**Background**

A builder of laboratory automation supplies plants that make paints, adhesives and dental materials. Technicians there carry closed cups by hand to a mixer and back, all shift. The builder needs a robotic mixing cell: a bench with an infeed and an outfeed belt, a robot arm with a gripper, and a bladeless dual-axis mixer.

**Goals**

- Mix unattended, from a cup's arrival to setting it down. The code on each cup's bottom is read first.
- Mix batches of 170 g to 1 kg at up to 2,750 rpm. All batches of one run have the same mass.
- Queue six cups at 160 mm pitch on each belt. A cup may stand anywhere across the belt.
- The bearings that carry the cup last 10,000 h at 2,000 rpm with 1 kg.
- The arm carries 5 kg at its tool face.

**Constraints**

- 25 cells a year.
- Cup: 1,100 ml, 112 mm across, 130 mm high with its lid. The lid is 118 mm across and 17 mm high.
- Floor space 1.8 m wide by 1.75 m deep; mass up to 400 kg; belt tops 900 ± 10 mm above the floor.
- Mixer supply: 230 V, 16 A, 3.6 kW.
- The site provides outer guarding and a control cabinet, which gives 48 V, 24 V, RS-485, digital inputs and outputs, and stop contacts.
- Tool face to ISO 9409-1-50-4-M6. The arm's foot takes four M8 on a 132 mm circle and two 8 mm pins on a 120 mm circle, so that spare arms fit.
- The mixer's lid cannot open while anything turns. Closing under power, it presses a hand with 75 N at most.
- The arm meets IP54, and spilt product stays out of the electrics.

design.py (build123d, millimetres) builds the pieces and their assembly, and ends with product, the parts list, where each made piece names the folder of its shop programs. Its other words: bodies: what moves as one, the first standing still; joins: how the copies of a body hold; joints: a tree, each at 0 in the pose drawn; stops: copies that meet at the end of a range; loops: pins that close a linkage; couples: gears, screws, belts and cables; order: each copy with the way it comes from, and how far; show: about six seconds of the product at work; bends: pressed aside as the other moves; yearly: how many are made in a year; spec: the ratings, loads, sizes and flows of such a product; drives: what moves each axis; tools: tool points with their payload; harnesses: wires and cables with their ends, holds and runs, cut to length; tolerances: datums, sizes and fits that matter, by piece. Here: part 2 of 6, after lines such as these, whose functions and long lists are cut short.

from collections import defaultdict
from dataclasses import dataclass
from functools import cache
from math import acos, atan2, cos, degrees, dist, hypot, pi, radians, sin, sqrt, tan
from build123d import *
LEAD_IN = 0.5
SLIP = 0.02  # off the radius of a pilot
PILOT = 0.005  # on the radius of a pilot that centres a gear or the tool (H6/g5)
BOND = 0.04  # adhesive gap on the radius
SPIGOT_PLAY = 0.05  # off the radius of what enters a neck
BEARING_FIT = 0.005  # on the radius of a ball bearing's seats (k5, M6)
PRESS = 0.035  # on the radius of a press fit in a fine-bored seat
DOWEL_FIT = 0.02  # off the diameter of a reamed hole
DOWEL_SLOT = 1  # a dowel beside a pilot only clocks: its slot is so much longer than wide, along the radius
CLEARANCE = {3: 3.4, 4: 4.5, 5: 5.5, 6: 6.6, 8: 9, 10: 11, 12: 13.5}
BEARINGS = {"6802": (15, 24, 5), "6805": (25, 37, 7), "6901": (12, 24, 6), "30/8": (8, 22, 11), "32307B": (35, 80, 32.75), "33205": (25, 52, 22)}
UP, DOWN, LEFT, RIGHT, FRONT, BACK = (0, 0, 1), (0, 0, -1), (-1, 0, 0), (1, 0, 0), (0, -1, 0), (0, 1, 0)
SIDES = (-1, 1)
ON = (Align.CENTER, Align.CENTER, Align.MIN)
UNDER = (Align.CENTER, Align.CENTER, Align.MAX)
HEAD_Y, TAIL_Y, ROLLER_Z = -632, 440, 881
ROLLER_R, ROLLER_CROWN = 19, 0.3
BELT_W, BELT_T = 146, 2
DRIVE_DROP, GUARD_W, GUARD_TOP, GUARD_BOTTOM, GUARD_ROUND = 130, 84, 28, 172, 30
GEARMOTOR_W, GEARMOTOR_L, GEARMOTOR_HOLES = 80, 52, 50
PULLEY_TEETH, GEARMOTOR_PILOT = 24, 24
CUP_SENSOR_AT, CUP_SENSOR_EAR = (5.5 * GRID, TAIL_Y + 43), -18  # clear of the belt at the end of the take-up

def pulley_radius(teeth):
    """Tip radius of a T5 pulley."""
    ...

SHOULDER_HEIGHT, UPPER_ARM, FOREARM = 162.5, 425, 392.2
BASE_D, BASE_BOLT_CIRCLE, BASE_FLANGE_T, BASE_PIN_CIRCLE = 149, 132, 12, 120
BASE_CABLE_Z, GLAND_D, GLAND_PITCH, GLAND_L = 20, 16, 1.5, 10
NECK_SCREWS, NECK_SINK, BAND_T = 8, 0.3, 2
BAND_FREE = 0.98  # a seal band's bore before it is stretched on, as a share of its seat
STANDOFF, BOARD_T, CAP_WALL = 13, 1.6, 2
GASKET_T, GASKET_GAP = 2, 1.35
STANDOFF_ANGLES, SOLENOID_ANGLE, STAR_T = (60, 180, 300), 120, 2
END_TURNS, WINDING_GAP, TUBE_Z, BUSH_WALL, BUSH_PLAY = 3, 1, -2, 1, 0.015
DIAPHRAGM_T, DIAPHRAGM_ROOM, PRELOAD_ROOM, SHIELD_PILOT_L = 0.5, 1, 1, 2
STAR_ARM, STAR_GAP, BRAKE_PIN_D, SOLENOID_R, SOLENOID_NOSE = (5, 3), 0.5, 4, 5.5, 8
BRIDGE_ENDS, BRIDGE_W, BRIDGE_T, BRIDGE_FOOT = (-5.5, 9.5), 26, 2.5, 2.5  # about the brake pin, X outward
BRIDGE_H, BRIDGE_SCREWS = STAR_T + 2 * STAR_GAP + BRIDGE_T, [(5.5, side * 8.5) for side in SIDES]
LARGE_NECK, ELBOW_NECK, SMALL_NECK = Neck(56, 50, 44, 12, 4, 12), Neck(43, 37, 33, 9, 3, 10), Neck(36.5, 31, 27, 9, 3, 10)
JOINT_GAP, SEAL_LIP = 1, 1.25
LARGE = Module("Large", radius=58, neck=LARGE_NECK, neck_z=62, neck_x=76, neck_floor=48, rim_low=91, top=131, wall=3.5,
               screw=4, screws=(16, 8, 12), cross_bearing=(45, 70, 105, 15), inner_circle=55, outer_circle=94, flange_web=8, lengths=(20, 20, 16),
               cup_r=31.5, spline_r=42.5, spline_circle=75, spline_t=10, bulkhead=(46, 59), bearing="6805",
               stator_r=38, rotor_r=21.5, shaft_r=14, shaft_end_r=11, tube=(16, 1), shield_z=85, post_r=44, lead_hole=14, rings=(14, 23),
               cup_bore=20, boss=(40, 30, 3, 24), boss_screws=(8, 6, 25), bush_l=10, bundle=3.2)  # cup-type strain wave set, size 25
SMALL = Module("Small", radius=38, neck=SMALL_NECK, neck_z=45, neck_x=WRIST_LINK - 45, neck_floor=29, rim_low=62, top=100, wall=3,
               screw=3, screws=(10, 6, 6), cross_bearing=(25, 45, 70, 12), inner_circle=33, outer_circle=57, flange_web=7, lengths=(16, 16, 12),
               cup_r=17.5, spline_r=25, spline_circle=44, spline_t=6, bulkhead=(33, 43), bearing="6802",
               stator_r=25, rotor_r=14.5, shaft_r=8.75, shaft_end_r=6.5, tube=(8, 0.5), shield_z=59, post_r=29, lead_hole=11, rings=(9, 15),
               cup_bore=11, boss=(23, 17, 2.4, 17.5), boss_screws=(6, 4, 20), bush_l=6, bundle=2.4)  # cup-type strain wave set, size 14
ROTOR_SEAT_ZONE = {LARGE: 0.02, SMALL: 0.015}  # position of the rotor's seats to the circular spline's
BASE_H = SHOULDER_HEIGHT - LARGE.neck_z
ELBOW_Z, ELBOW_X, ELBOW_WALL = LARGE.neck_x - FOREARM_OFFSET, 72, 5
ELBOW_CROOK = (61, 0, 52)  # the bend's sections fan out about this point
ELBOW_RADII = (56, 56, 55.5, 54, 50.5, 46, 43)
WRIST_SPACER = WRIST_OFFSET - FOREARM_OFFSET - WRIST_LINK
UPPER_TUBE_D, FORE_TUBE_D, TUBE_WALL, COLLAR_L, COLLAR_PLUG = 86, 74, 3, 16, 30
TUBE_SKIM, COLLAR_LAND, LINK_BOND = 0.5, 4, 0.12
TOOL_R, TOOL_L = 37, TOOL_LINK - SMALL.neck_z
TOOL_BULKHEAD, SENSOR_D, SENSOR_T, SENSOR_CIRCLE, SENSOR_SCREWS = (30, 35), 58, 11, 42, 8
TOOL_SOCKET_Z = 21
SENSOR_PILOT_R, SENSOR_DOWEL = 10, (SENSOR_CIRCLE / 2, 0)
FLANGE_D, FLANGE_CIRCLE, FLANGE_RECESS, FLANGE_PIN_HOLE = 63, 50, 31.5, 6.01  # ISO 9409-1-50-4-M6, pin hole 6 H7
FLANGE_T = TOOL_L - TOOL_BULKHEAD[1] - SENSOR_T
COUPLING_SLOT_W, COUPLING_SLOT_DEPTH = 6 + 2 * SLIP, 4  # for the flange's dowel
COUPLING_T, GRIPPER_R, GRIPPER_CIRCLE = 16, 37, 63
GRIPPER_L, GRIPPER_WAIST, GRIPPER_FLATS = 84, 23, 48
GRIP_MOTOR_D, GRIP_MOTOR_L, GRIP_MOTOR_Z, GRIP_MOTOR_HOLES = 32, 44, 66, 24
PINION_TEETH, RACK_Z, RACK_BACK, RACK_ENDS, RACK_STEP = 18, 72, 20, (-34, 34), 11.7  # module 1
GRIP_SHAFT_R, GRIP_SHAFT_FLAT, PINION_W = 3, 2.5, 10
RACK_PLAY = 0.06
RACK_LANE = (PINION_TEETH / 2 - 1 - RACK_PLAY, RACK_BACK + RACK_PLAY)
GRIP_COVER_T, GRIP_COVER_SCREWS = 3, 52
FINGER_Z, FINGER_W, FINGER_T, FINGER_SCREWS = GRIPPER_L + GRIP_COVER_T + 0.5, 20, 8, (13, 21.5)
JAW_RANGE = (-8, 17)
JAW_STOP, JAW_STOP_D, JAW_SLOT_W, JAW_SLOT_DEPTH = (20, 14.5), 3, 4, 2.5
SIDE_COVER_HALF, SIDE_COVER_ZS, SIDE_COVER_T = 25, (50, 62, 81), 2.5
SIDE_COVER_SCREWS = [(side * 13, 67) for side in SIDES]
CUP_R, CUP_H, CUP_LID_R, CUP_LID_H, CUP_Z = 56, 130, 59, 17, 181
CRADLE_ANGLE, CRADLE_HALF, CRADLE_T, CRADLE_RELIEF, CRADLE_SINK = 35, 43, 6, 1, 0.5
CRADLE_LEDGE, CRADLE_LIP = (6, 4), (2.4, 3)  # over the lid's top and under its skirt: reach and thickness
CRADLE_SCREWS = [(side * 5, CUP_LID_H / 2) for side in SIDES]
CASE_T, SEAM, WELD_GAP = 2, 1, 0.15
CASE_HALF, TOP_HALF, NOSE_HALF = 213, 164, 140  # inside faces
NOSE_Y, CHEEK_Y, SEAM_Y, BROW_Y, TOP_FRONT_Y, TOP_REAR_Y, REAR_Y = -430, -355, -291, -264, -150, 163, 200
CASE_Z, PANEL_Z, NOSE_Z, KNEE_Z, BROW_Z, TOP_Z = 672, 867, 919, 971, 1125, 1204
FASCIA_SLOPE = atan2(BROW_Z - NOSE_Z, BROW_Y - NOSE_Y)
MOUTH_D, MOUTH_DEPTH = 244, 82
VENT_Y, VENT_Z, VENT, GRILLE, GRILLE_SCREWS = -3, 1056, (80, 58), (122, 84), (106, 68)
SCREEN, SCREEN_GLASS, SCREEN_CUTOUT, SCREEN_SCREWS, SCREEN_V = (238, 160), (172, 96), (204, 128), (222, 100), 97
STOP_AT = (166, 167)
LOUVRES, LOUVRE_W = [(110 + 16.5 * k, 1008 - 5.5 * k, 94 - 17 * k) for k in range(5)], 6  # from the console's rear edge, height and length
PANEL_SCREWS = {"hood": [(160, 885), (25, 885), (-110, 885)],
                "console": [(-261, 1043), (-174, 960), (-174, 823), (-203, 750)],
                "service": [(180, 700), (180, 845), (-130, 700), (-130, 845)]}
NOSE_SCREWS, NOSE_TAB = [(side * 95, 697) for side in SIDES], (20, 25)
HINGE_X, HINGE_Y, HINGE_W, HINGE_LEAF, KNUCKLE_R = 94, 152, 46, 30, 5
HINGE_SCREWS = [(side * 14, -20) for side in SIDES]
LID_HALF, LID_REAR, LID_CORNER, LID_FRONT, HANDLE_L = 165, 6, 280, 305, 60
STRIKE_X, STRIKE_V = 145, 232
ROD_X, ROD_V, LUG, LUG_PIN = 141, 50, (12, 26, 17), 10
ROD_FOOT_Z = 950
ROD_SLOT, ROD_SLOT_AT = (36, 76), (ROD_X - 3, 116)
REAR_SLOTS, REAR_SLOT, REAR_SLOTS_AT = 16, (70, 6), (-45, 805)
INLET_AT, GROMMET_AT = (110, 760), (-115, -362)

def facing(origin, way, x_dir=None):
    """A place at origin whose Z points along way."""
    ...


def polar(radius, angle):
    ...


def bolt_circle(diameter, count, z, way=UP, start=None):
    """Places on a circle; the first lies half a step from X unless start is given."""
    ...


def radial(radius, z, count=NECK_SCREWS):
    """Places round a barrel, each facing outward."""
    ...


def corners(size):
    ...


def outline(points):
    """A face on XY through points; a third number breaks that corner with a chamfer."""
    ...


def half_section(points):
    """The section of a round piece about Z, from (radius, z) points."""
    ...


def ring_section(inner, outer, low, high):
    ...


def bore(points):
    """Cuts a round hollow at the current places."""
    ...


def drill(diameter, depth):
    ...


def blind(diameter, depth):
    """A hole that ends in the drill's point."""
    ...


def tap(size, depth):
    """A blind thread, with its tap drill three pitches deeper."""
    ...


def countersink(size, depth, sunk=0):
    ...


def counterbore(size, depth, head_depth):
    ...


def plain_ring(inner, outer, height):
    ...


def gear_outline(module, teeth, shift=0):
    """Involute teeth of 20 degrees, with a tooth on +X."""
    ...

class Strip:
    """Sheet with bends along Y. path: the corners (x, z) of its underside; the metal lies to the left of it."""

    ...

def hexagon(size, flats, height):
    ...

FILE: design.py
def make_belt_gearmotor():
    with BuildPart() as motor:
        with BuildSketch():
            RectangleRounded(GEARMOTOR_W, GEARMOTOR_W, 4)
        extrude(amount=-GEARMOTOR_L)
        Cylinder(GEARMOTOR_PILOT / 2 - SLIP, 3, align=ON)
        for inner, outer in ((33, 36), (18, 20), (0, 5)):
            revolve(ring_section(inner, outer, -GEARMOTOR_L, 1.5 - GEARMOTOR_L), Axis.Z, mode=Mode.SUBTRACT)
        with Locations([facing((x, y, -GEARMOTOR_L), DOWN) for x, y in corners((66, 66))]):
            drill(6, 3)
        with Locations((0, 0, 3)):
            drill(10.1, 28)
        with GridLocations(GEARMOTOR_HOLES, GEARMOTOR_HOLES, 2, 2):
            drill(5, 12)
    return motor.part


def make_belt_gearmotor_shaft():
    with BuildPart() as shaft:
        revolve(half_section([(0, -24.9), (5, -24.9), (5, 34, LEAD_IN), (0, 34)]), Axis.Z)
    return shaft.part


def make_pulley():
    r = pulley_radius(PULLEY_TEETH)
    with BuildPart() as pulley:
        revolve(half_section([(5, 0), (r + 3, 0), (r + 3, 1), (r, 1), (r, 13), (r + 3, 13), (r + 3, 14), (13, 14), (13, 22), (5, 22)]), Axis.Z)
        with Locations(facing((13, 0, 18), RIGHT)):
            drill(4, 10)
    return pulley.part


def belt_loop(span, radius, thickness, width):
    with BuildPart() as belt:
        with BuildSketch():
            with Locations((span / 2, 0)):
                SlotCenterToCenter(span, 2 * (radius + thickness))
                SlotCenterToCenter(span, 2 * radius, mode=Mode.SUBTRACT)
        extrude(amount=width / 2, both=True)
    return belt.part


def make_conveyor_belt():
    return belt_loop(TAIL_Y - HEAD_Y, ROLLER_R, BELT_T, BELT_W)


def make_drive_belt():
    return belt_loop(DRIVE_DROP, pulley_radius(PULLEY_TEETH), 1.5, 10)


def make_cup_sensor():
    """Looks up over the belt's end at the cup; its lead leaves downward, on the infeed into the deck's slot."""
    with BuildPart() as sensor:
        extrude(Plane.YZ * outline([(CUP_SENSOR_EAR - 8, 0), (10, 0), (10, 28), (2, 28), (-10, 22), (-10, 3), (CUP_SENSOR_EAR - 8, 3)]), 8, both=True)
        with Locations((0, CUP_SENSOR_EAR, 3)):
            drill(CLEARANCE[6], 3)
    return sensor.part


def make_cable_clip():
    """Screwed down at the origin; the cable runs along X."""
    with BuildPart() as clip:
        Box(12, 14, 3, align=ON)
        with Locations((0, -12, 0)):
            Box(12, 11, 11, align=ON)
        with Locations(facing((6, -12, 5.5), RIGHT)):
            drill(6, 12)
        with Locations((0, 0, 3)):
            drill(CLEARANCE[6], 3)
    return clip.part


# ---------------------------------------------------------------- Arm: necks and spigots
def cut_socket(neck, place, floor):
    """Machines a neck whose face lies at place: seat, room down to floor, rebate for the band, and screw holes."""
    with Locations(place):
        bore([(neck.seat + LEAD_IN, 0), (neck.seat, -LEAD_IN), (neck.seat, -neck.depth), (neck.room, -neck.depth), (neck.room, -floor)])
        add(Solid.revolve(ring_section(neck.rebate, neck.outer + 1, -neck.band, 0), 360, Axis.Z), mode=Mode.SUBTRACT)
        with Locations(radial(neck.outer, -neck.band / 2)):
            countersink(neck.screw, neck.outer - neck.seat + 0.5, neck.outer - neck.rebate + NECK_SINK)


def spigot(neck):
    """The outline of what enters a neck, below z = 0."""
    return [(neck.seat - SPIGOT_PLAY, -neck.depth, LEAD_IN), (neck.seat - SPIGOT_PLAY, 0)]


def tap_spigot(neck):
    with Locations(radial(neck.seat, -neck.band / 2)):
        tap(neck.screw, neck.screw_length - 3)


def blend_neck(body, before, radius):
    """Rounds the seam that a neck along X has just made with the barrel."""
    seam = [e for e in body.edges() if e.geom_type == GeomType.BSPLINE and before.distance_to(e @ 0.5) < 0.01]
    fillet(seam, radius)


def seal_band(neck):
    with BuildPart() as band:
        inner, outer = neck.rebate * BAND_FREE, neck.rebate + BAND_T
        revolve(half_section([(inner, -neck.band), (outer, -neck.band, 0.6), (outer, 0, 0.6), (inner, 0)]), Axis.Z)
    return band.part


# ---------------------------------------------------------------- Arm: the joint module
def neck_face(j):
    return facing((j.neck_x, 0, j.neck_z), RIGHT, UP)


def rim_plane(j):
    """The slanted face between housing and cap."""
    return Plane(Pos(0, 0, (j.rim_low + j.rim_high) / 2) * Rot(0, -j.rim_slope, 0))


def post_places(j, z):
    return [Pos(*polar(j.post_r, angle), z) for angle in STANDOFF_ANGLES]


@cache
def housing_skin(j, extra=0):
    """Barrel and neck, blended; extra lengthens the output end and the neck."""
    with BuildPart() as skin:
        with Locations((0, 0, -20)):
            Cylinder(j.radius, j.top + 40, align=ON, rotation=(0, 0, 180))
        barrel = skin.part.shell()
        with Locations(neck_face(j) * Pos(0, 0, extra)):
            Cylinder(j.neck.outer, j.neck_x + extra, align=UNDER)
        blend_neck(skin, barrel, j.neck_z - j.neck.outer - JOINT_GAP - 0.5)
        split(bisect_by=Plane.XY.offset(JOINT_GAP - extra), keep=Keep.TOP)
    return skin.part


def housing(j):
    seat, ball_seat, ball_width = j.cross_bearing[2] / 2, BEARINGS[j.bearing][1] / 2 - BEARING_FIT, BEARINGS[j.bearing][2]
    front, rear = j.bulkhead
    stator, ledge, chamber = j.stator_r + BOND, j.winding_room[1], j.radius - j.wall
    with BuildPart() as body:
        add(housing_skin(j))
        split(bisect_by=rim_plane(j), keep=Keep.BOTTOM)
        bore([(seat + LEAD_IN, JOINT_GAP), (seat, JOINT_GAP + LEAD_IN), (seat, j.gear_z), (j.spline_r + PILOT, j.gear_z, LEAD_IN), (j.spline_r + PILOT, front),
              (ball_seat - 1.5, front), (ball_seat - 1.5, rear - ball_width), (ball_seat, rear - ball_width), (ball_seat, rear, LEAD_IN),
              (ledge, rear), (ledge, j.stack_z), (stator, j.stack_z), (stator, j.shield_z, LEAD_IN), (chamber, j.shield_z), (chamber, j.top)])
        cut_socket(j.neck, neck_face(j), j.neck_x - j.neck_floor)
        with Locations(bolt_circle(j.outer_circle, j.screws[1], j.gear_z, DOWN)):
            tap(j.screw, 2 * j.screw + 3)
        with Locations(bolt_circle(j.spline_circle, j.screws[2], front, DOWN)):
            tap(j.screw, j.lengths[2] - j.spline_t + 1.5)
        with Locations(post_places(j, j.shield_z)):
            tap(3, 8)
    return body.part


def housing_tolerances(j):
    """The wave generator is rigid on the rotor shaft, so the seats of front bearing and end shield run true to the circular spline's."""
    front, rear = j.bulkhead
    seats = [[BEARINGS[j.bearing][1] / 2 - BEARING_FIT, 0, rear - 2], [-j.stator_r - BOND, 0, j.rear_bearing_z]]
    return {"general": "ISO 2768-mK", "datums": [[j.cup_r, 0, front], [j.spline_r + PILOT, 0, front - 2]], "features": [{"at": at, "position": ROTOR_SEAT_ZONE[j]} for at in seats]}


def cap_section(j, wall):
    r, top, shoulder = j.radius - wall, j.top - wall, j.radius // 4 - wall
    with BuildSketch(Plane.XZ) as section:
        with BuildLine():
            Polyline((0, top), (0, j.rim_low - 5), (r, j.rim_low - 5), (r, top - 2))
            RadiusArc((r, top - 2), (0, top), -(r * r + 4) / 4)
        make_face()
        fillet(section.vertices().group_by(Axis.X)[-1].sort_by(Axis.Y)[-1], shoulder)
    return section.sketch


def cap(j):
    with BuildPart() as cover:
        revolve(cap_section(j, 0), Axis.Z)
        revolve(cap_section(j, CAP_WALL), Axis.Z, mode=Mode.SUBTRACT)
        with Locations(post_places(j, j.post_top)):
            Cylinder(5, j.top - j.post_top, align=ON)
        revolve(cap_section(j, 0), Axis.Z, mode=Mode.INTERSECT)
        split(bisect_by=rim_plane(j).offset(GASKET_GAP), keep=Keep.TOP)
        with Locations(post_places(j, j.top)):
            counterbore(3, j.top - j.post_top, j.top - j.post_top - CAP_WALL)
    return cover.part


def cap_gasket(j):
    """Lies on the housing's slanted rim."""
    with BuildPart() as gasket:
        with BuildSketch():
            for r, mode in ((j.radius - 0.2, Mode.ADD), (j.radius - j.wall, Mode.SUBTRACT)):
                Ellipse(r / cos(radians(j.rim_slope)), r, mode=mode)
        extrude(amount=GASKET_T)
    return gasket.part


def boss_screw_z(j):
    """The heads lie sunk in the flange, clear of the wires."""
    return j.boss_screws[1] + 0.2 - j.flange_web


def output_flange(j):
    """Its hub is centred in the output bearing and carries the flexspline's boss on a nose. The cable tube stands on a lip that covers the tube's edge."""
    pilot, boss, nose, hub = j.cross_bearing[0] / 2 - PILOT, j.boss_z, j.cup_bore / 2 - PILOT, j.hub_r
    hole, lip, recess, top = j.tube_r + SLIP, j.tube[0] / 2 - j.tube[1], j.inner_circle / 2 + j.screw + 1, j.cup_floor - 0.4
    count, size, _ = j.boss_screws
    with BuildPart() as flange:
        with BuildSketch(Plane.XZ) as section:
            add(outline([*spigot(j.neck), (hub, 0), (hub, JOINT_GAP), (pilot, JOINT_GAP), (pilot, boss, LEAD_IN), (nose, boss), (nose, top, LEAD_IN), (hole, top, 0.3),
                         (hole, TUBE_Z), (lip, TUBE_Z), (lip, -j.flange_web), (recess, -j.flange_web), (recess, -j.neck.depth, LEAD_IN)]))
            fillet(section.vertices().sort_by_distance((lip, -j.flange_web, 0))[0], 1.6 * j.tube[1])
        revolve(axis=Axis.Z)
        with Locations(bolt_circle(j.inner_circle, j.screws[0], JOINT_GAP)):
            drill(CLEARANCE[j.screw], JOINT_GAP + j.flange_web)
        with Locations(bolt_circle(j.boss[1], count, -j.flange_web, DOWN)):
            counterbore(size, j.flange_web + boss, j.flange_web + boss_screw_z(j))
        tap_spigot(j.neck)
    return flange.part


def clamp_ring(j):
    """The nut of the boss screws, inside the cup; its chamfer keeps it off the diaphragm."""
    (outside, circle, _, _), (count, size, length) = j.boss, j.boss_screws
    hole, height = j.tube[0] / 2 + j.tube[1], round(boss_screw_z(j) + length - j.cup_floor + 0.5)
    with BuildPart() as ring:
        revolve(half_section([(hole, 0, 0.3), (outside / 2 + 0.7, 0, 1), (outside / 2 + 0.7, height, 0.3), (hole, height, 0.3)]), Axis.Z)
        with Locations(bolt_circle(circle, count, height)):
            drill(size, height)
    return ring.part


def cable_tube(j):
    """Carries the wires through the rotor, and the output's angle back to its encoder. Ground to h6, and bonded into the flange on a fixture that holds it true within 0.03."""
    return plain_ring(j.tube[0] / 2 - j.tube[1], j.tube_r, j.ring_z - TUBE_Z)


def tube_bush(j):
    """In the rotor shaft's end; it steadies the cable tube under the output encoder if the wires push it aside, and else runs 0.1 clear."""
    inner, outer = j.tube[0] / 2 + BUSH_PLAY, j.tube[0] / 2 + BUSH_WALL + SLIP
    with BuildPart() as bush:
        revolve(half_section([(inner, 0, 0.3), (outer, 0, 0.3), (outer, j.bush_l), (inner, j.bush_l)]), Axis.Z)
    return bush.part


def wire_guide(j):
    """A split grommet. Snapped into the driver board, it grips the bus wires on the joint's axis, so that neither twist nor pull reaches their plug."""
    hole, seat = j.bundle / 2, j.tube[0] / 2 - 0.05
    with BuildPart() as guide:
        revolve(half_section([(hole, -1.6, 0.7), (seat - 0.1, -1.6), (seat + 0.35, -0.3), (seat + 0.35, -0.1), (seat, -0.1), (seat, BOARD_T), (seat + 0.9, BOARD_T),
                              (seat + 0.9, BOARD_T + 0.6), (hole, BOARD_T + 0.6, 0.7)]), Axis.Z)
    return guide.part


def rotor_shaft(j):
    inside, _, width = BEARINGS[j.bearing]
    hole, end, seat = j.tube[0] / 2 + BUSH_WALL, j.shaft_end_r - SLIP, inside / 2 + BEARING_FIT
    front, rear = j.bulkhead
    low, high = front - j.spline_t, j.shaft_top
    with BuildPart() as shaft:
        revolve(half_section([(hole, low), (end, low, 0.3), (end, front - 1), (seat, front - 1, 0.3), (seat, rear), (j.shaft_r, rear, 0.3),
                              (j.shaft_r, j.rear_bearing_z, 0.3), (seat, j.rear_bearing_z), (seat, j.shield_top + 0.5, 0.3),
                              (j.shaft_end_r, j.shield_top + 0.5), (j.shaft_end_r, high, 0.3), (hole, high)]), Axis.Z)
    return shaft.part


def end_shield_section(j):
    """A pilot centres it in the stator's seat. The rear bearing slides in its own seat (H6), with room for the preload spring behind it."""
    _, outside, width = BEARINGS[j.bearing]
    seat, pilot, low = outside / 2 + BEARING_FIT, j.stator_r + BOND - PILOT, j.rear_bearing_z
    floor = low + width + PRELOAD_ROOM
    return half_section([(seat, low, LEAD_IN), (pilot, low, 0.3), (pilot, j.shield_z), (j.post_r + 3.5, j.shield_z),
                         (j.post_r + 3.5, j.shield_top, LEAD_IN), (seat - 2, j.shield_top), (seat - 2, floor), (seat, floor)])


def brake_place(j, z=0):
    """On the brake pin's axis, z over the end shield."""
    return Rot(0, 0, SOLENOID_ANGLE) * Pos(j.pin_r, 0, j.shield_top + z)


def end_shield(j):
    with BuildPart() as shield:
        revolve(end_shield_section(j), Axis.Z)
        revolve(ring_section(*j.winding_room), Axis.Z, mode=Mode.SUBTRACT)
        with Locations(post_places(j, j.shield_top)):
            drill(CLEARANCE[3], j.shield_top - j.shield_z)
        with Locations(brake_place(j)):
            blind(BRAKE_PIN_D + 0.2, 2.5)  # takes the tip of the brake pin
            with Locations(BRIDGE_SCREWS):
                drill(3, j.shield_top - j.rear_bearing_z)
        with Locations((j.stator_r, 0, j.shield_top)):
            drill(j.lead_hole, j.shield_top - j.rear_bearing_z)
    return shield.part


def preload_spring(j):
    """Presses on the rear bearing's outer ring, and takes up the 0.15 by which the lengths of housing, shaft and shield may stray.
    It holds the rotor against the wave generator's thrust while the joint brakes: 120 N in a large joint and 40 N in a small one."""
    outside = BEARINGS[j.bearing][1] / 2
    return plain_ring(outside - 2, outside + BEARING_FIT + PRESS, PRELOAD_ROOM)


def brake_star(j):
    """A light hub with four tapered spring arms."""
    hub, (root, tip) = j.shaft_end_r + 4.5, STAR_ARM
    with BuildPart() as star:
        with BuildSketch() as shape:
            Circle(hub)
            with PolarLocations(0, 4):
                add(outline([(hub - 1, -root / 2), (j.star_r, -tip / 2), (j.star_r, tip / 2), (hub - 1, root / 2)]))
            fillet([v for v in shape.vertices() if hypot(v.X, v.Y) < hub + 1], 3)
            fillet([v for v in shape.vertices() if hypot(v.X, v.Y) > j.star_r], 0.5)
            Circle(j.shaft_end_r + 0.15, mode=Mode.SUBTRACT)
        extrude(amount=STAR_T)
    return star.part


def bridge_outline():
    with BuildSketch() as shape, Locations((sum(BRIDGE_ENDS) / 2, 0)):
        RectangleRounded(BRIDGE_ENDS[1] - BRIDGE_ENDS[0], BRIDGE_W, 3)
    return shape.sketch


def make_brake_bridge():
    """Screwed to the end shield, it holds the solenoid's nose, which guides the pin right over the star."""
    with BuildPart() as bridge:
        extrude(bridge_outline(), BRIDGE_H)
        with Locations((BRIDGE_FOOT, 0, 0)):
            Box(BRIDGE_FOOT - BRIDGE_ENDS[0], BRIDGE_W, BRIDGE_H - BRIDGE_T, align=(Align.MAX, Align.CENTER, Align.MIN), mode=Mode.SUBTRACT)
        with Locations((0, 0, BRIDGE_H)):
            drill(SOLENOID_NOSE, BRIDGE_H)
            with Locations(BRIDGE_SCREWS):
                countersink(3, BRIDGE_H)
    return bridge.part


def driver_board_outline(j):
    with BuildSketch() as shape:
        Circle(j.board_r)
        with Locations((j.board_r - 9, 0)):
            Rectangle(20, 2 * j.board_r, align=(Align.MIN, Align.CENTER), mode=Mode.SUBTRACT)
        Circle(j.tube[0] / 2, mode=Mode.SUBTRACT)
        with Locations([polar(j.post_r, angle) for angle in STANDOFF_ANGLES]):
            Circle(1.6, mode=Mode.SUBTRACT)
    return shape.sketch


def driver_board(j):
    with BuildPart() as board:
        extrude(driver_board_outline(j), BOARD_T)
    return board.part


def slide_ring(j):
    """A thin web that centres on the flange's hub, and a lip that the joint's gap squeezes by a fifth."""
    hole, rim, lip = j.hub_r + 0.1, j.neck.rebate - 0.2, j.neck.rebate - 1.8
    with BuildPart() as ring:
        revolve(half_section([(hole, 0), (rim, 0), (rim, SEAL_LIP), (lip, SEAL_LIP), (lip, 0.6), (hole, 0.6)]), Axis.Z)
    return ring.part


def output_bearing_outer(j):
    _, rollers, outside, width = j.cross_bearing
    with BuildPart() as ring:
        revolve(ring_section(rollers / 2 + 0.05, outside / 2, JOINT_GAP, j.gear_z), Axis.Z)
        with Locations(bolt_circle(j.outer_circle, j.screws[1], JOINT_GAP, DOWN)):
            counterbore(j.screw, width, j.screw + 0.4)
    return ring.part


def output_bearing_inner(j):
    """Recessed, so that the flexspline's diaphragm is free."""
    inside, rollers, _, _ = j.cross_bearing
    with BuildPart() as ring:
        revolve(ring_section(inside / 2, rollers / 2, JOINT_GAP, j.gear_z), Axis.Z)
        bore([(j.cup_r + DIAPHRAGM_ROOM, j.relief_z), (j.cup_r + DIAPHRAGM_ROOM, j.gear_z)])
        with Locations(bolt_circle(j.inner_circle, j.screws[0], j.relief_z)):
            drill(j.screw, j.relief_z - JOINT_GAP)
    return ring.part


def circular_spline(j):
    with BuildPart() as ring:
        revolve(ring_section(j.cup_r + 0.2, j.spline_r, j.bulkhead[0] - j.spline_t, j.bulkhead[0]), Axis.Z)
        with Locations(bolt_circle(j.spline_circle, j.screws[2], j.bulkhead[0])):
            drill(CLEARANCE[j.screw], j.spline_t)
    return ring.part


def flexspline(j):
    hole, boss, under, rim = j.cup_bore / 2, j.boss[0] / 2, j.cup_floor - DIAPHRAGM_T, j.bulkhead[0] - 1
    with BuildPart() as cup:
        revolve(half_section([(hole, j.boss_z), (boss, j.boss_z), (boss, under), (j.cup_r, under, 0.3), (j.cup_r, rim), (j.cup_r - 0.6, rim),
                              (j.cup_r - 0.6, j.cup_floor), (hole, j.cup_floor)]), Axis.Z)
        with Locations(bolt_circle(j.boss[1], j.boss_screws[0], j.cup_floor)):
            drill(CLEARANCE[j.boss_screws[1]], j.boss[2])
    return cup.part


def wave_generator(j):
    return plain_ring(j.shaft_end_r, j.cup_r - 0.8, j.spline_t - 1)


def stator(j):
    inner, outer = j.winding
    with BuildPart() as winding:
        revolve(ring_section(j.rotor_r + 0.5, j.stator_r, END_TURNS, j.stator_h - END_TURNS), Axis.Z)
        revolve(half_section([(inner, 0, 1), (outer, 0, 1), (outer, j.stator_h, 1), (inner, j.stator_h, 1)]), Axis.Z)
    return winding.part


def rotor(j):
    return plain_ring(j.shaft_r + BOND, j.rotor_r, j.shield_z - 6.5 - j.bulkhead[1])


def wave_washer(j):
    """Presses the brake star against the shaft's shoulder, so that it slips only when the pin stops it at speed."""
    return plain_ring(j.shaft_end_r + 0.3, j.shaft_end_r + 4, 1)


def motor_encoder(j):
    inner, outer = j.rings[0] + 1.5, j.rings[1]
    height = j.ring_z - j.shield_top - 3.5
    with BuildPart() as ring:
        revolve(half_section([(j.shaft_end_r, 0), (outer, 0), (outer, height), (inner, height), (inner, 3.5), (j.shaft_end_r, 3.5)]), Axis.Z)
    return ring.part


def output_encoder(j):
    return plain_ring(j.tube_r + SLIP, j.rings[0], 3)


def make_large_housing():
    return housing(LARGE)


def make_small_housing():
    return housing(SMALL)


def make_large_cap():
    return cap(LARGE)


def make_small_cap():
    return cap(SMALL)


def make_large_cap_gasket():
    return cap_gasket(LARGE)


def make_small_cap_gasket():
    return cap_gasket(SMALL)


def make_large_output_flange():
    return output_flange(LARGE)


def make_small_output_flange():
    return output_flange(SMALL)


def make_large_clamp_ring():
    return clamp_ring(LARGE)


def make_small_clamp_ring():
    return clamp_ring(SMALL)


def make_large_cable_tube():
    return cable_tube(LARGE)


def make_small_cable_tube():
    return cable_tube(SMALL)


def make_large_rotor_shaft():
    return rotor_shaft(LARGE)


def make_small_rotor_shaft():
    return rotor_shaft(SMALL)


def make_large_end_shield():
    return end_shield(LARGE)


def make_small_end_shield():
    return end_shield(SMALL)


def make_large_brake_star():
    return brake_star(LARGE)


def make_small_brake_star():
    return brake_star(SMALL)


def make_large_driver_board():
    return driver_board(LARGE)


def make_small_driver_board():
    return driver_board(SMALL)


def make_large_band():
    return seal_band(LARGE_NECK)


def make_elbow_band():
    return seal_band(ELBOW_NECK)


def make_small_band():
    return seal_band(SMALL_NECK)


def make_brake_solenoid():
    """Stands in the bridge, drawn powered. Without power its pin drops past the star into the end shield; pin and coil are one piece"""
    with BuildPart() as solenoid:
        Cylinder(SOLENOID_R, STANDOFF - BRIDGE_H, align=ON)
        Cylinder(SOLENOID_NOSE / 2 - SLIP, BRIDGE_T - 0.1, align=UNDER)
        Cylinder(BRAKE_PIN_D / 2, BRIDGE_T, align=UNDER)
    return solenoid.part


def standoff(stud):
    with BuildPart() as post:
        with BuildSketch():
            RegularPolygon(2.5, 6, major_radius=False)
        extrude(amount=STANDOFF)
        Cylinder(1.5, stud, align=UNDER)
        with Locations((0, 0, STANDOFF)):
            drill(3, 8)
    return post.part


def make_standoff():
    return standoff(6)


def make_shield_standoff():
    return standoff(12)


# ---------------------------------------------------------------- Arm: base and links
def make_arm_base():
    r, neck = BASE_D / 2, LARGE_NECK
    with BuildPart() as base:
        with BuildSketch(Plane.XZ) as section:
            add(outline([(0, 0), (r, 0, 1), (r, 26), (neck.outer, BASE_H - 19), (neck.outer, BASE_H), (0, BASE_H)]))
            fillet(section.vertices().filter_by_position(Axis.Y, 20, BASE_H - 10), 40)
        revolve(axis=Axis.Z)
        cut_socket(neck, Pos(0, 0, BASE_H), BASE_H)
        with Locations(bolt_circle(BASE_BOLT_CIRCLE, 4, BASE_FLANGE_T)):
            Cylinder(9.5, BASE_H, align=ON, mode=Mode.SUBTRACT)
            drill(CLEARANCE[8], BASE_FLANGE_T)
        with Locations(bolt_circle(BASE_PIN_CIRCLE, 2, 0, DOWN)):
            blind(8.1, 8)
        with Locations(facing((r, 0, BASE_CABLE_Z), RIGHT)):
            drill(GLAND_D, GLAND_L + 4)
            drill(GLAND_D - GLAND_PITCH, r - neck.room + 1)
    return base.part


def make_base_gland():
    with BuildPart() as gland:
        add(hexagon(9, 18, 4))
        revolve(half_section([(4.5, -GLAND_L), (GLAND_D / 2, -GLAND_L, 1), (GLAND_D / 2, 4), (6, 14), (4.5, 14)]), Axis.Z)
    return gland.part


def make_base_plug():
    with BuildPart() as plug:
        revolve(half_section([(0, 0), (6, 0), (12, 14), (14, 14), (14, 34, 1), (10, 34), (10, 26), (0, 26)]), Axis.Z)
    return plug.part


ELBOW_FACE = facing((ELBOW_X, 0, 0), RIGHT, UP)


def elbow_bend(wall):
    """A quarter turn that narrows from the elbow joint to the forearm."""
    x, _, z = ELBOW_CROOK
    with BuildPart() as bend:
        for k, radius in enumerate(ELBOW_RADII):
            share = k / (len(ELBOW_RADII) - 1)
            reach = x + (z - x) * sin(share * pi / 2) ** 2
            with BuildSketch(Plane(Pos(ELBOW_CROOK) * Rot(0, -90 * share, 0) * Pos(-reach, 0))):
                Circle(radius - wall)
        loft()
    return bend.part


def elbow_skin(extra=0):
    x, _, z = ELBOW_CROOK
    with BuildPart() as skin:
        add(elbow_bend(0))
        with Locations((0, 0, ELBOW_Z + extra)):
            Cylinder(LARGE_NECK.outer, ELBOW_Z + extra - z, align=UNDER)
        with Locations(ELBOW_FACE * Pos(0, 0, extra)):
            Cylinder(ELBOW_NECK.outer, ELBOW_X + extra - x, align=UNDER)
    return skin.part


def elbow_room():
    """What the core leaves hollow."""
    with BuildPart() as room:
        add(elbow_bend(ELBOW_WALL))
        split(bisect_by=Plane.YZ.offset(ELBOW_X - ELBOW_NECK.depth - ELBOW_WALL), keep=Keep.BOTTOM)
    return room.part


def make_elbow():
    with BuildPart() as elbow:
        add(elbow_skin())
        add(elbow_room(), mode=Mode.SUBTRACT)
        cut_socket(LARGE_NECK, Pos(0, 0, ELBOW_Z), LARGE_NECK.depth + ELBOW_WALL + 1)
        cut_socket(ELBOW_NECK, ELBOW_FACE, ELBOW_NECK.depth + ELBOW_WALL + 1)
    return elbow.part


def tube_seat(tube_d):
    return tube_d / 2 - TUBE_WALL + TUBE_SKIM


def link_tube(tube_d, length):
    seat, inner = tube_seat(tube_d), tube_d / 2 - TUBE_WALL
    with BuildPart() as tube:
        revolve(ring_section(inner, tube_d / 2, 0, length), Axis.Z)
        with Locations(Pos(0, 0, length), facing((0, 0, 0), DOWN, RIGHT)):
            bore([(seat + LEAD_IN, 0), (seat, -LEAD_IN), (seat, -COLLAR_PLUG - 1), (inner, -COLLAR_PLUG - 2)])
    return tube.part


def collar(neck, tube_d):
    """Joins a neck to a link tube, which is bonded onto its plug."""
    tube, rim = tube_d / 2, max(neck.outer, tube_d / 2 + 2)
    land, plug = (tube_seat(tube_d) - play for play in (SLIP, LINK_BOND))
    hole, step, end = neck.hole, COLLAR_L + COLLAR_LAND, COLLAR_L + COLLAR_PLUG
    with BuildPart() as ring:
        with BuildSketch(Plane.XZ) as section:
            add(outline([*spigot(neck), (rim, 0, LEAD_IN), (rim, 6), (tube + 0.5, COLLAR_L), (land, COLLAR_L), (land, step), (plug, step + 1), (plug, end, 1),
                         (plug - 3, end), (plug - 3, 8), (hole, 4), (hole, -neck.depth, 1)]))
            fillet(section.vertices().filter_by_position(Axis.Y, 5, 7), 5)
        revolve(axis=Axis.Z)
        tap_spigot(neck)
    return ring.part


def make_upper_arm_collar():
    return collar(LARGE_NECK, UPPER_TUBE_D)


def make_elbow_collar():
    return collar(ELBOW_NECK, FORE_TUBE_D)


def make_wrist_collar():
    return collar(SMALL_NECK, FORE_TUBE_D)


def make_upper_arm_tube():
    return link_tube(UPPER_TUBE_D, UPPER_ARM - 2 * (LARGE.neck_x + COLLAR_L))


def make_forearm_tube():
    return link_tube(FORE_TUBE_D, FOREARM - ELBOW_X - SMALL.neck_x - 2 * COLLAR_L)


def make_wrist_spacer():
    """Lengthens the output of wrist 1: a spigot below and a socket above."""
    neck, hole = SMALL_NECK, SMALL_NECK.hole
    with BuildPart() as spacer:
        revolve(half_section([*spigot(neck), (SMALL.radius, 0, LEAD_IN), (SMALL.radius, WRIST_SPACER - neck.depth - 1.5),
                              (neck.outer, WRIST_SPACER - neck.depth), (neck.outer, WRIST_SPACER), (hole, WRIST_SPACER), (hole, -neck.depth, 1)]), Axis.Z)
        cut_socket(neck, Pos(0, 0, WRIST_SPACER), WRIST_SPACER - 4)
        tap_spigot(neck)
    return spacer.part


# ---------------------------------------------------------------- Tool end and gripper; Z points away from the wrist
def make_tool_housing():
    near, far = TOOL_BULKHEAD
    end, pocket = far + SENSOR_T + 2, FLANGE_D / 2 + 0.5
    with BuildPart() as body:
        revolve(half_section([(14, 0), (SMALL_NECK.outer, 0), (SMALL_NECK.outer, SMALL_NECK.depth), (TOOL_R, SMALL_NECK.depth + LEAD_IN),
                              (TOOL_R, end, 2), (pocket, end), (pocket, far), (14, far, LEAD_IN)]), Axis.Z)
        cut_socket(SMALL_NECK, facing((0, 0, 0), DOWN, RIGHT), near)
        with Locations(bolt_circle(SENSOR_CIRCLE, SENSOR_SCREWS, far)):
            drill(CLEARANCE[3], far - near)
        with Locations((*SENSOR_DOWEL, far)):
            drill(3 - DOWEL_FIT, far - near)
        with Locations(facing((-TOOL_R, 0, TOOL_SOCKET_Z), LEFT)):
            drill(8, TOOL_R - SMALL_NECK.room + 1)
    return body.part


def make_force_sensor():
    """On each face a pilot centres the tool flange on the last axis, and a dowel in a radial slot clocks it."""
    with BuildPart() as sensor:
        Cylinder(SENSOR_D / 2, SENSOR_T, align=ON)
        Cylinder(14 - PILOT, 3, align=UNDER)
        revolve(half_section([(8, SENSOR_T), (SENSOR_PILOT_R - PILOT, SENSOR_T), (SENSOR_PILOT_R - PILOT, SENSOR_T + 2.4, 0.3), (8, SENSOR_T + 2.4)]), Axis.Z)
        with BuildSketch(), Locations(SENSOR_DOWEL):
            SlotCenterToCenter(DOWEL_SLOT, 3 + 2 * PILOT)
        extrude(amount=SENSOR_T, mode=Mode.SUBTRACT)
        with Locations(bolt_circle(SENSOR_CIRCLE, SENSOR_SCREWS, SENSOR_T)):
            drill(3, SENSOR_T)
    return sensor.part

def make_tool_socket():
    with BuildPart() as socket:
        revolve(half_section([(0, -8), (4, -8), (4, 0), (5.5, 0), (5.5, 2), (4, 2), (4, 8), (3, 8), (3, 3), (0, 3)]), Axis.Z)
    return socket.part


def make_tool_flange():
    """ISO 9409-1-50-4-M6."""
    with BuildPart() as flange:
        revolve(half_section([(SENSOR_PILOT_R, 0, 0.3), (FLANGE_D / 2, 0), (FLANGE_D / 2, FLANGE_T, LEAD_IN), (FLANGE_RECESS / 2, FLANGE_T, LEAD_IN),
                              (FLANGE_RECESS / 2, FLANGE_T - 6), (SENSOR_PILOT_R, FLANGE_T - 6)]), Axis.Z)
        with Locations(bolt_circle(FLANGE_CIRCLE, 4, FLANGE_T)):
            drill(6, FLANGE_T)
        with Locations((0, FLANGE_CIRCLE / 2, FLANGE_T)):
            drill(FLANGE_PIN_HOLE, FLANGE_T)
        with Locations((*SENSOR_DOWEL, FLANGE_T)):
            drill(3 - DOWEL_FIT, FLANGE_T)
        with Locations(bolt_circle(SENSOR_CIRCLE, SENSOR_SCREWS, FLANGE_T)):
            counterbore(3, FLANGE_T, 3.6)
    return flange.part


GRIPPER_SCREWS = [Pos(*polar(GRIPPER_CIRCLE / 2, angle), 6) for angle in (75, 105, 255, 285)]
GRIPPER_SIDES = [facing((0, side * GRIPPER_FLATS / 2, 0), (0, side, 0), (-side, 0, 0)) for side in SIDES]


def coupling_slot():
    with BuildSketch() as shape, Locations((0, FLANGE_CIRCLE / 2)):
        SlotCenterToCenter(DOWEL_SLOT, COUPLING_SLOT_W, rotation=90)
    return shape.sketch


def make_gripper_coupling():
    """Its pilot centres it on the tool flange; a blind slot clocks it on the flange's dowel, and shuts that in."""
    pilot = FLANGE_RECESS / 2 - SLIP
    with BuildPart() as coupling:
        revolve(half_section([(12, -3), (pilot, -3, LEAD_IN), (pilot, 0), (GRIPPER_R, 0, 2), (GRIPPER_R, COUPLING_T, LEAD_IN), (20 - SLIP, COUPLING_T),
                              (20 - SLIP, COUPLING_T + 2, LEAD_IN), (12, COUPLING_T + 2, LEAD_IN)]), Axis.Z)
        with Locations(bolt_circle(FLANGE_CIRCLE, 4, COUPLING_T + 2)):
            counterbore(6, COUPLING_T + 2, 9)
        with Locations([Pos(0, 0, COUPLING_T - 6) * screw for screw in GRIPPER_SCREWS]):
            drill(4, COUPLING_T)
        extrude(coupling_slot(), COUPLING_SLOT_DEPTH, mode=Mode.SUBTRACT)
    return coupling.part


def gripper_section():
    """The waisted body as turned."""
    motor = GRIP_MOTOR_D / 2 + 0.5
    with BuildSketch(Plane.XZ) as section:
        add(outline([(20, 0, LEAD_IN), (GRIPPER_R, 0, LEAD_IN), (GRIPPER_R, 9), (GRIPPER_WAIST - 2, 30), (GRIPPER_R, 64), (GRIPPER_R, GRIPPER_L, 2),
                     (8, GRIPPER_L), (8, GRIP_MOTOR_Z), (motor, GRIP_MOTOR_Z), (motor, 3), (20, 3)]))
        fillet(section.vertices().filter_by_position(Axis.Y, 20, 65), 18)
    return section.sketch


def make_gripper_body():
    with BuildPart() as body:
        revolve(gripper_section(), Axis.Z)
        with Locations([(0, side * (GRIPPER_FLATS / 2 + 10), 30) for side in SIDES]):
            Box(2 * GRIPPER_R, 20, GRIPPER_L, align=ON, mode=Mode.SUBTRACT)
        with Locations([(0, side * sum(RACK_LANE) / 2, RACK_Z) for side in SIDES]):
            Box(2 * GRIPPER_R, RACK_LANE[1] - RACK_LANE[0], GRIPPER_L, align=ON, mode=Mode.SUBTRACT)
        with Locations((0, 0, GRIPPER_L)):
            drill(33, GRIPPER_L - RACK_Z)
            with GridLocations(GRIP_COVER_SCREWS, 0, 2, 1):
                tap(3, 8.5)
        with Locations((0, 0, RACK_Z)), GridLocations(GRIP_MOTOR_HOLES, 0, 2, 1):
            countersink(3, RACK_Z - GRIP_MOTOR_Z)
        with Locations([(side * JAW_STOP[0], side * JAW_STOP[1], RACK_Z) for side in SIDES]):
            bore([((JAW_STOP_D - DOWEL_FIT) / 2, 0), ((JAW_STOP_D - DOWEL_FIT) / 2, -6), (1.4, -6), (1.4, -6.5), (0.1, -7.3)])
        with Locations([face * Pos(x, z) for face in GRIPPER_SIDES for x, z in SIDE_COVER_SCREWS]):
            tap(3, 6.5)
        with Locations(GRIPPER_SCREWS):
            Cylinder(4.5, 24, align=ON, mode=Mode.SUBTRACT)
            drill(CLEARANCE[4], 6)
    return body.part


def make_gripper_side_cover():
    half, (crown, spring, foot) = SIDE_COVER_HALF, SIDE_COVER_ZS
    with BuildPart() as cover:
        with BuildSketch() as shape:
            with BuildLine():
                Polyline((half, spring), (half, foot), (-half, foot), (-half, spring))
                ThreePointArc((-half, spring), (0, crown), (half, spring))
            make_face()
            fillet(shape.vertices(), 3)
        extrude(amount=SIDE_COVER_T)
        with Locations([(x, z, SIDE_COVER_T) for x, z in SIDE_COVER_SCREWS]):
            countersink(3, SIDE_COVER_T)
    return cover.part


def make_gripper_motor():
    with BuildPart() as motor:
        Cylinder(GRIP_MOTOR_D / 2, GRIP_MOTOR_L, align=UNDER)
        Cylinder(8 - SLIP, 2, align=ON)
        with Locations((0, 0, 2)):
            drill(6.1, 14)
        with GridLocations(GRIP_MOTOR_HOLES, 0, 2, 1):
            drill(3, 8)
    return motor.part


def make_gripper_motor_shaft():
    with BuildPart() as shaft:
        revolve(half_section([(0, -11.9), (GRIP_SHAFT_R, -11.9), (GRIP_SHAFT_R, 17, 0.3), (0, 17)]), Axis.Z)
        with Locations((0, GRIP_SHAFT_FLAT + 1, 17)):
            Box(2 * GRIP_SHAFT_R, 2, PINION_W, align=UNDER, mode=Mode.SUBTRACT)
    return shaft.part


def flatted_shaft(play=0):
    """The gripper motor's shaft end, its flat toward +X."""
    with BuildSketch() as section:
        Circle(GRIP_SHAFT_R + play)
        split(bisect_by=Plane.YZ.offset(GRIP_SHAFT_FLAT + play), keep=Keep.BOTTOM)
    return section.sketch


def make_gripper_pinion():
    with BuildPart() as pinion:
        extrude(gear_outline(1, PINION_TEETH), PINION_W)
        extrude(flatted_shaft(SLIP), PINION_W, mode=Mode.SUBTRACT)
    return pinion.part


RACK_GAPS = [k * pi for k in range(-7, 6)]
# The ends of a closed slot under the rack meet a dowel in the body at both ends of the stroke.
JAW_SLOT = [(JAW_STOP[0] - travel + side * (JAW_SLOT_W - JAW_STOP_D) / 2, JAW_STOP[1]) for side, travel in zip(SIDES, JAW_RANGE)]


def rack_blank():
    tip, low, high = PINION_TEETH / 2 - 1, RACK_Z + RACK_PLAY, GRIPPER_L - RACK_PLAY
    with BuildPart() as bar:
        section = outline([(tip, low), (RACK_BACK, low), (RACK_BACK, FINGER_Z), (RACK_STEP, FINGER_Z), (RACK_STEP, high), (tip, high)])
        extrude(Plane.YZ.offset(RACK_ENDS[0]) * section, RACK_ENDS[1] - RACK_ENDS[0])
        with Locations([(x, (RACK_STEP + RACK_BACK) / 2, FINGER_Z) for x in FINGER_SCREWS]):
            tap(4, 8)
        with BuildSketch(Plane.XY.offset(low)), Locations((Vector(JAW_SLOT[0]) + JAW_SLOT[1]) / 2):
            SlotCenterToCenter(dist(*JAW_SLOT), JAW_SLOT_W)
        extrude(amount=JAW_SLOT_DEPTH, mode=Mode.SUBTRACT)
    return bar.part


def make_gripper_rack():
    line, flank = PINION_TEETH / 2, tan(radians(20))
    half = [(pi / 4 + 0.04 + flank, line - 1), (pi / 4 + 0.04 - 1.25 * flank, line + 1.25)]
    with BuildPart() as rack:
        add(rack_blank())
        with BuildSketch(Plane.XY.offset(RACK_Z)):
            with Locations([(x, 0) for x in RACK_GAPS]):
                add(outline(half + [(-x, y) for x, y in half[::-1]]))
        extrude(amount=GRIPPER_L - RACK_Z, mode=Mode.SUBTRACT)
    return rack.part


def make_gripper_cover():
    with BuildPart() as cover:
        with BuildSketch():
            RectangleRounded(66, 2 * RACK_STEP - 0.6, 3)
        extrude(amount=GRIP_COVER_T)
        with Locations((0, 0, GRIP_COVER_T)), GridLocations(GRIP_COVER_SCREWS, 0, 2, 1):
            countersink(3, GRIP_COVER_T)
    return cover.part


FINGER_TIP = CUP_LID_R + CRADLE_RELIEF + CRADLE_T
FINGER_ROOT_T, FINGER_TIP_T = 6, 5


def finger_side():
    """The blade from the side, as (x, z)."""
    heel, end = RACK_ENDS[1], CUP_Z + CUP_LID_H + CRADLE_LIP[1] - FINGER_Z
    with BuildSketch() as side:
        add(outline([(heel - FINGER_T, 0), (heel, 0), (heel, 20), (FINGER_TIP + FINGER_TIP_T, 74), (FINGER_TIP + FINGER_TIP_T, end, 2), (FINGER_TIP, end),
                     (FINGER_TIP, 79), (heel - FINGER_T, 23)]))
        fillet(side.vertices().filter_by_position(Axis.Y, 15, 80), 15)
        with Locations((heel, 0)):
            Rectangle(heel + JAW_RANGE[0] - 0.5, FINGER_ROOT_T, align=(Align.MAX, Align.MIN))
        fillet(side.vertices().sort_by_distance((heel - FINGER_T, FINGER_ROOT_T, 0))[0], 5.5)
    return side.sketch


def make_finger():
    """The blade lies on the gripper's middle, and the root reaches aside to its rack."""
    with BuildPart() as finger:
        extrude(Plane.XZ.offset(FINGER_W / 2) * finger_side(), -FINGER_W / 2 - RACK_BACK)
        with Locations((0, FINGER_W / 2, FINGER_ROOT_T)):
            Box(100, RACK_BACK, 150, align=Align.MIN, mode=Mode.SUBTRACT)
        with Locations([(x, (RACK_STEP + RACK_BACK) / 2, FINGER_ROOT_T) for x in FINGER_SCREWS]):
            drill(CLEARANCE[4], FINGER_ROOT_T)
        with Locations([facing((FINGER_TIP, y, CUP_Z - FINGER_Z + z), LEFT) for y, z in CRADLE_SCREWS]):
            drill(3, FINGER_TIP_T)
    return finger.part


def cradle_vee(radius, back, half):
    """A vee whose flanks touch a circle about the gripper's axis, cut off flat at x = back."""
    across, along = sin(radians(CRADLE_ANGLE)), cos(radians(CRADLE_ANGLE))
    side = [(back, (radius - back * along) / across), ((radius - half * across) / along, half), (0, half)]
    return outline(side + [(x, -y) for x, y in side[::-1]])


def make_finger_cradle():
    """z = 0 is the lid's top. Ledge and lip lead the lid in and hold it square by their form, whatever the friction."""
    top, bottom, skirt = -CRADLE_LEDGE[1], CUP_LID_H + CRADLE_LIP[1], CUP_LID_H + 0.1
    with BuildPart() as cradle:
        extrude(Pos(0, 0, top) * cradle_vee(CUP_LID_R + CRADLE_T + 1, FINGER_TIP + 3, CRADLE_HALF), bottom - top)
        fillet(cradle.edges().filter_by(Axis.Z).filter_by_position(Axis.X, 1, 100), 4)
        for z, reach in ((top, CRADLE_LEDGE[0]), (-1.5, CRADLE_LEDGE[0]), (0, 0), (skirt, 0), (skirt + 0.8, CRADLE_LIP[0]), (bottom, CRADLE_LIP[0])):
            with BuildSketch(Plane.XY.offset(z)):
                add(cradle_vee(CUP_LID_R - reach, CUP_LID_R - reach + CRADLE_RELIEF, CRADLE_HALF + 1))
        loft(ruled=True, mode=Mode.SUBTRACT)
        with Locations((FINGER_TIP, 0, top)):
            Box(FINGER_TIP_T, FINGER_W + 0.4, bottom - top, align=(Align.MIN, Align.CENTER, Align.MIN), mode=Mode.SUBTRACT)
        with Locations([facing((FINGER_TIP - CRADLE_T, y, z), LEFT) for y, z in CRADLE_SCREWS]):
            countersink(3, CRADLE_T, CRADLE_SINK)
    return cradle.part


def make_cup():
    with BuildPart() as cup:
        revolve(half_section([(CUP_R - 2, 2), (CUP_R, 2), (CUP_R, CUP_H, 3), (0, CUP_H), (0, CUP_H - 2), (CUP_R - 2, CUP_H - 2, 2)]), Axis.Z)
    return cup.part


def make_cup_lid():
    with BuildPart() as lid:
        revolve(half_section([(0, 0), (CUP_LID_R, 0, 1), (CUP_LID_R, CUP_LID_H), (CUP_R, CUP_LID_H), (CUP_R, 2), (0, 2)]), Axis.Z)
    return lid.part


# ---------------------------------------------------------------- Mixer: case
def fascia_z(y):
    return NOSE_Z + (y - NOSE_Y) * tan(FASCIA_SLOPE)


SEAM_Z, CHEEK_Z = fascia_z(SEAM_Y), fascia_z(CHEEK_Y)
CONSOLE_Y = TOP_FRONT_Y - SEAM
HOOD = Strip([(SEAM_Y, SEAM_Z), (BROW_Y, BROW_Z), (TOP_FRONT_Y, TOP_Z), (TOP_REAR_Y, TOP_Z), (REAR_Y, BROW_Z), (REAR_Y, CASE_Z)], CASE_T, CASE_T)
HOOD_SIDE = Strip([(-CASE_HALF, PANEL_Z + SEAM), (-CASE_HALF, BROW_Z), (-TOP_HALF, TOP_Z)], CASE_T, CASE_T)
CONSOLE = Strip([(-CASE_HALF, -CONSOLE_Y), (-CASE_HALF, -CHEEK_Y), (-NOSE_HALF, -NOSE_Y),
                 (NOSE_HALF, -NOSE_Y), (CASE_HALF, -CHEEK_Y), (CASE_HALF, -CONSOLE_Y)], CASE_T, CASE_T)
FASCIA = Pos(0, NOSE_Y, NOSE_Z) * Rot(degrees(FASCIA_SLOPE), 0, 0)
LUG_X, LUG_SCREWS = ROD_X - 11, [(0, -8.5), (0, 8.5)]
LOCK_Y, LOCK_SCREWS = HINGE_Y - STRIKE_V, (-36, 22)
LINK_SOCKET_AT = (-80, 885)
BLANKING_PLUG = (HOOD_SIDE.flats[1][1] - 18, -135)


def hood_blank():
    def on_top(x, y):
        return HOOD.planes[2].to_local_coords(Vector(y, 0, TOP_Z)).X, -x

    def on_rear(x, z):
        return HOOD.flats[4][1] - z + CASE_Z, -x

    widths = [CASE_HALF] * 3 + [TOP_HALF] * 4 + [CASE_HALF] * 3
    edge = [(s, half - WELD_GAP) for s, half in zip([s for flat in HOOD.flats for s in flat], widths)]
    with BuildSketch() as blank:
        add(outline(edge + [(s, -y) for s, y in edge[::-1]]))
        with Locations(on_top(0, 0)):
            Circle(MOUTH_D / 2, mode=Mode.SUBTRACT)
        for side in SIDES:
            with Locations(on_top(side * ROD_SLOT_AT[0], ROD_SLOT_AT[1])):
                RectangleRounded(*ROD_SLOT[::-1], 5, mode=Mode.SUBTRACT)
            with Locations(on_top(side * STRIKE_X, LOCK_Y)):
                SlotOverall(20, 12, mode=Mode.SUBTRACT)
            with Locations([on_top(side * STRIKE_X, LOCK_Y + y) for y in LOCK_SCREWS]):
                Circle(CLEARANCE[4] / 2, mode=Mode.SUBTRACT)
            with Locations([on_top(side * HINGE_X + x, HINGE_Y + y) for x, y in HINGE_SCREWS] + [on_rear(side * LUG_X, ROD_FOOT_Z + z) for _, z in LUG_SCREWS]):
                Circle(CLEARANCE[5] / 2, mode=Mode.SUBTRACT)
        with Locations(on_rear(*INLET_AT)):
            Rectangle(61, 33, mode=Mode.SUBTRACT)
            with GridLocations(0, 46, 1, 2):
                Circle(CLEARANCE[5] / 2, mode=Mode.SUBTRACT)
        with Locations(on_rear(*LINK_SOCKET_AT)):
            Circle(8.2, mode=Mode.SUBTRACT)
        with Locations(on_rear(*REAR_SLOTS_AT)), GridLocations(0, 2 * REAR_SLOT[1], 1, REAR_SLOTS):
            SlotOverall(*REAR_SLOT, mode=Mode.SUBTRACT)
    return blank.sketch


def make_hood():
    return HOOD.fold(hood_blank())


def hood_side_blank(side):
    (_, a), (b, c) = HOOD_SIDE.flats
    low = PANEL_Z + SEAM
    edge = [(0, REAR_Y), (a, REAR_Y), (b, REAR_Y), (c, TOP_REAR_Y), (c, TOP_FRONT_Y), (b, BROW_Y), (a, BROW_Y),
            (SEAM_Z - low, SEAM_Y), (KNEE_Z - low, TOP_FRONT_Y), (0, TOP_FRONT_Y)]
    with BuildSketch() as blank:
        add(outline([(s, -side * y) for s, y in edge]))
        with Locations((VENT_Z - low, -side * VENT_Y)):
            RectangleRounded(*VENT[::-1], 3, mode=Mode.SUBTRACT)
            with GridLocations(*GRILLE_SCREWS[::-1], 2, 2):
                Circle(CLEARANCE[4] / 2, mode=Mode.SUBTRACT)
        with Locations([(z - low, -side * y) for y, z in PANEL_SCREWS["hood"]]):
            Circle(2.5, mode=Mode.SUBTRACT)
        if side < 0:
            with Locations(BLANKING_PLUG):
                Circle(6, mode=Mode.SUBTRACT)
    return blank.sketch


def make_left_hood_side():
    return HOOD_SIDE.fold(hood_side_blank(-1))


def make_right_hood_side():
    return HOOD_SIDE.fold(hood_side_blank(1))


def make_mouth_ring():
    return plain_ring(MOUTH_D / 2, MOUTH_D / 2 + CASE_T, MOUTH_DEPTH)


def console_blank():
    (_, a), (b, c), (d, _), _, (_, length) = CONSOLE.flats
    half = [(0, CASE_Z), (0, KNEE_Z - SEAM), (CONSOLE_Y - SEAM_Y + SEAM, fascia_z(SEAM_Y - SEAM)), (a, CHEEK_Z - 0.6), (b, CHEEK_Z - 0.6), (c, NOSE_Z), (d, NOSE_Z)]
    slope = degrees(atan2(SEAM_Z - KNEE_Z, TOP_FRONT_Y - SEAM_Y))
    with BuildSketch() as blank:
        add(outline([(s, z - WELD_GAP) for s, z in half + [(length - s, z) for s, z in half[::-1]]]))
        for start, way in ((0, 1), (length, -1)):
            for along, z, slot in LOUVRES:
                with Locations((start + way * along, z)):
                    SlotOverall(slot, LOUVRE_W, rotation=way * slope, mode=Mode.SUBTRACT)
            with Locations([(start + way * (CONSOLE_Y - y), z) for y, z in PANEL_SCREWS["console"]]):
                Circle(2.5, mode=Mode.SUBTRACT)
        with Locations([(length / 2 + x, z) for x, z in NOSE_SCREWS]):
            Circle(2.5, mode=Mode.SUBTRACT)
    return blank.sketch


def make_console():
    return CONSOLE.fold(console_blank())


def make_fascia():
    cheek, top = ((y - NOSE_Y) / cos(FASCIA_SLOPE) for y in (CHEEK_Y, SEAM_Y - SEAM))
    half = [(NOSE_HALF, 0), (CASE_HALF, cheek), (CASE_HALF, top)]
    with BuildPart() as panel:
        with BuildSketch():
            add(outline(half + [(-x, y) for x, y in half[::-1]]))
            with Locations((0, SCREEN_V)):
                RectangleRounded(*SCREEN_CUTOUT, 2, mode=Mode.SUBTRACT)
                with GridLocations(*SCREEN_SCREWS, 2, 2):
                    Circle(CLEARANCE[4] / 2, mode=Mode.SUBTRACT)
            with Locations(STOP_AT):
                Circle(22.5 / 2, mode=Mode.SUBTRACT)  # IEC 60947-5-1 D22
        extrude(amount=CASE_T)
    return panel.part


def make_service_panel():
    with BuildPart() as panel:
        with BuildSketch():
            with Locations((TOP_FRONT_Y, CASE_Z)):
                RectangleRounded(REAR_Y - TOP_FRONT_Y, PANEL_Z - CASE_Z, 1, align=Align.MIN)
            with Locations(PANEL_SCREWS["service"]):
                Circle(2.5, mode=Mode.SUBTRACT)
        extrude(amount=CASE_T)
    return panel.part


def make_vent_grille():
    with BuildPart() as grille:
        with BuildSketch():
            RectangleRounded(*GRILLE, 4)
            with GridLocations(7.5, 0, 11, 1):
                SlotOverall(VENT[1], 5, rotation=90, mode=Mode.SUBTRACT)
            with GridLocations(*GRILLE_SCREWS, 2, 2):
                Circle(CLEARANCE[4] / 2, mode=Mode.SUBTRACT)
        extrude(amount=CASE_T)
    return grille.part


def make_blanking_plug():
    with BuildPart() as plug:
        revolve(half_section([(0, 0), (5, 0), (5, -6), (5.6, -6), (6.35, -2.5), (6.35, -2.05), (5.9, -2.05), (5.9, 0), (10, 0), (10, 3, 1.5), (0, 3)]), Axis.Z)
        with PolarLocations(5.5, 4):
            Box(4, 3, 6, align=UNDER, mode=Mode.SUBTRACT)  # leaves four barbed legs
    return plug.part


def make_touchscreen():
    with BuildPart() as screen:
        with BuildSketch():
            RectangleRounded(*SCREEN, 10)
        extrude(amount=9)
        chamfer(screen.edges().group_by(Axis.Z)[-1], 1.5)
        Box(SCREEN_CUTOUT[0] - 3, SCREEN_CUTOUT[1] - 3, 30, align=UNDER)
        with Locations((0, 0, 1)):
            Box(*SCREEN_GLASS, 8, align=ON, mode=Mode.SUBTRACT)
        chamfer(screen.faces().sort_by(Axis.Z)[-1].inner_wires()[0].edges(), 4)
        with Locations([facing((x, y, 0), DOWN) for x, y in corners(SCREEN_SCREWS)]):
            drill(4, 7)
    return screen.part


def make_touchscreen_glass():
    with BuildPart() as glass:
        Box(*SCREEN_GLASS, 2, align=ON)
    return glass.part


def make_stop_switch():
    with BuildPart() as switch:
        revolve(half_section([(0, -40), (11, -40), (11, 1), (15, 1), (15, 22, 2), (0, 22)]), Axis.Z)
    return switch.part


def make_stop_button():
    with BuildPart() as button:
        revolve(half_section([(0, 0), (13, 0), (17, 4), (17, 18), (0, 19)]), Axis.Z)
        fillet(button.edges().filter_by(GeomType.CIRCLE).sort_by(Axis.Z)[-1], 4)
    return button.part


def make_stop_legend():
    return plain_ring(11.2, 30, 1)


def make_stop_nut():
    return hexagon(22, 28, 6)


def make_socket_nut():
    return hexagon(16, 20, 4)


def make_nut():
    return hexagon(5, 8, 4.7)


def make_link_socket():
    with BuildPart() as socket:
        revolve(half_section([(0, -12), (8, -12), (8, 0), (10, 0), (10, 4), (7, 4), (7, 14), (5.5, 14), (5.5, 6), (0, 6)]), Axis.Z)
    return socket.part


def make_mains_inlet():
    with BuildPart() as inlet:
        Box(58, 68, 3, align=ON)
        Box(32, 60, 40, align=UNDER)
        with Locations((0, -12, 3)):
            drill(28, 18)  # for a 32 A twist-lock coupler
        with Locations((0, 19, 3)):
            Box(22, 14, 4, align=ON)
        with Locations((0, 0, 3)), GridLocations(46, 0, 2, 1):
            drill(CLEARANCE[5], 3)
    return inlet.part


# ---------------------------------------------------------------- Mixer: lid, drawn shut about its hinge; -Y is toward the handle
def lid_outline(rear, corner, front):
    with BuildSketch() as shape:
        with BuildLine():
            Polyline((-LID_HALF, -corner), (-LID_HALF, -rear), (LID_HALF, -rear), (LID_HALF, -corner))
            ThreePointArc((LID_HALF, -corner), (0, -front), (-LID_HALF, -corner))
        make_face()
    return shape.sketch
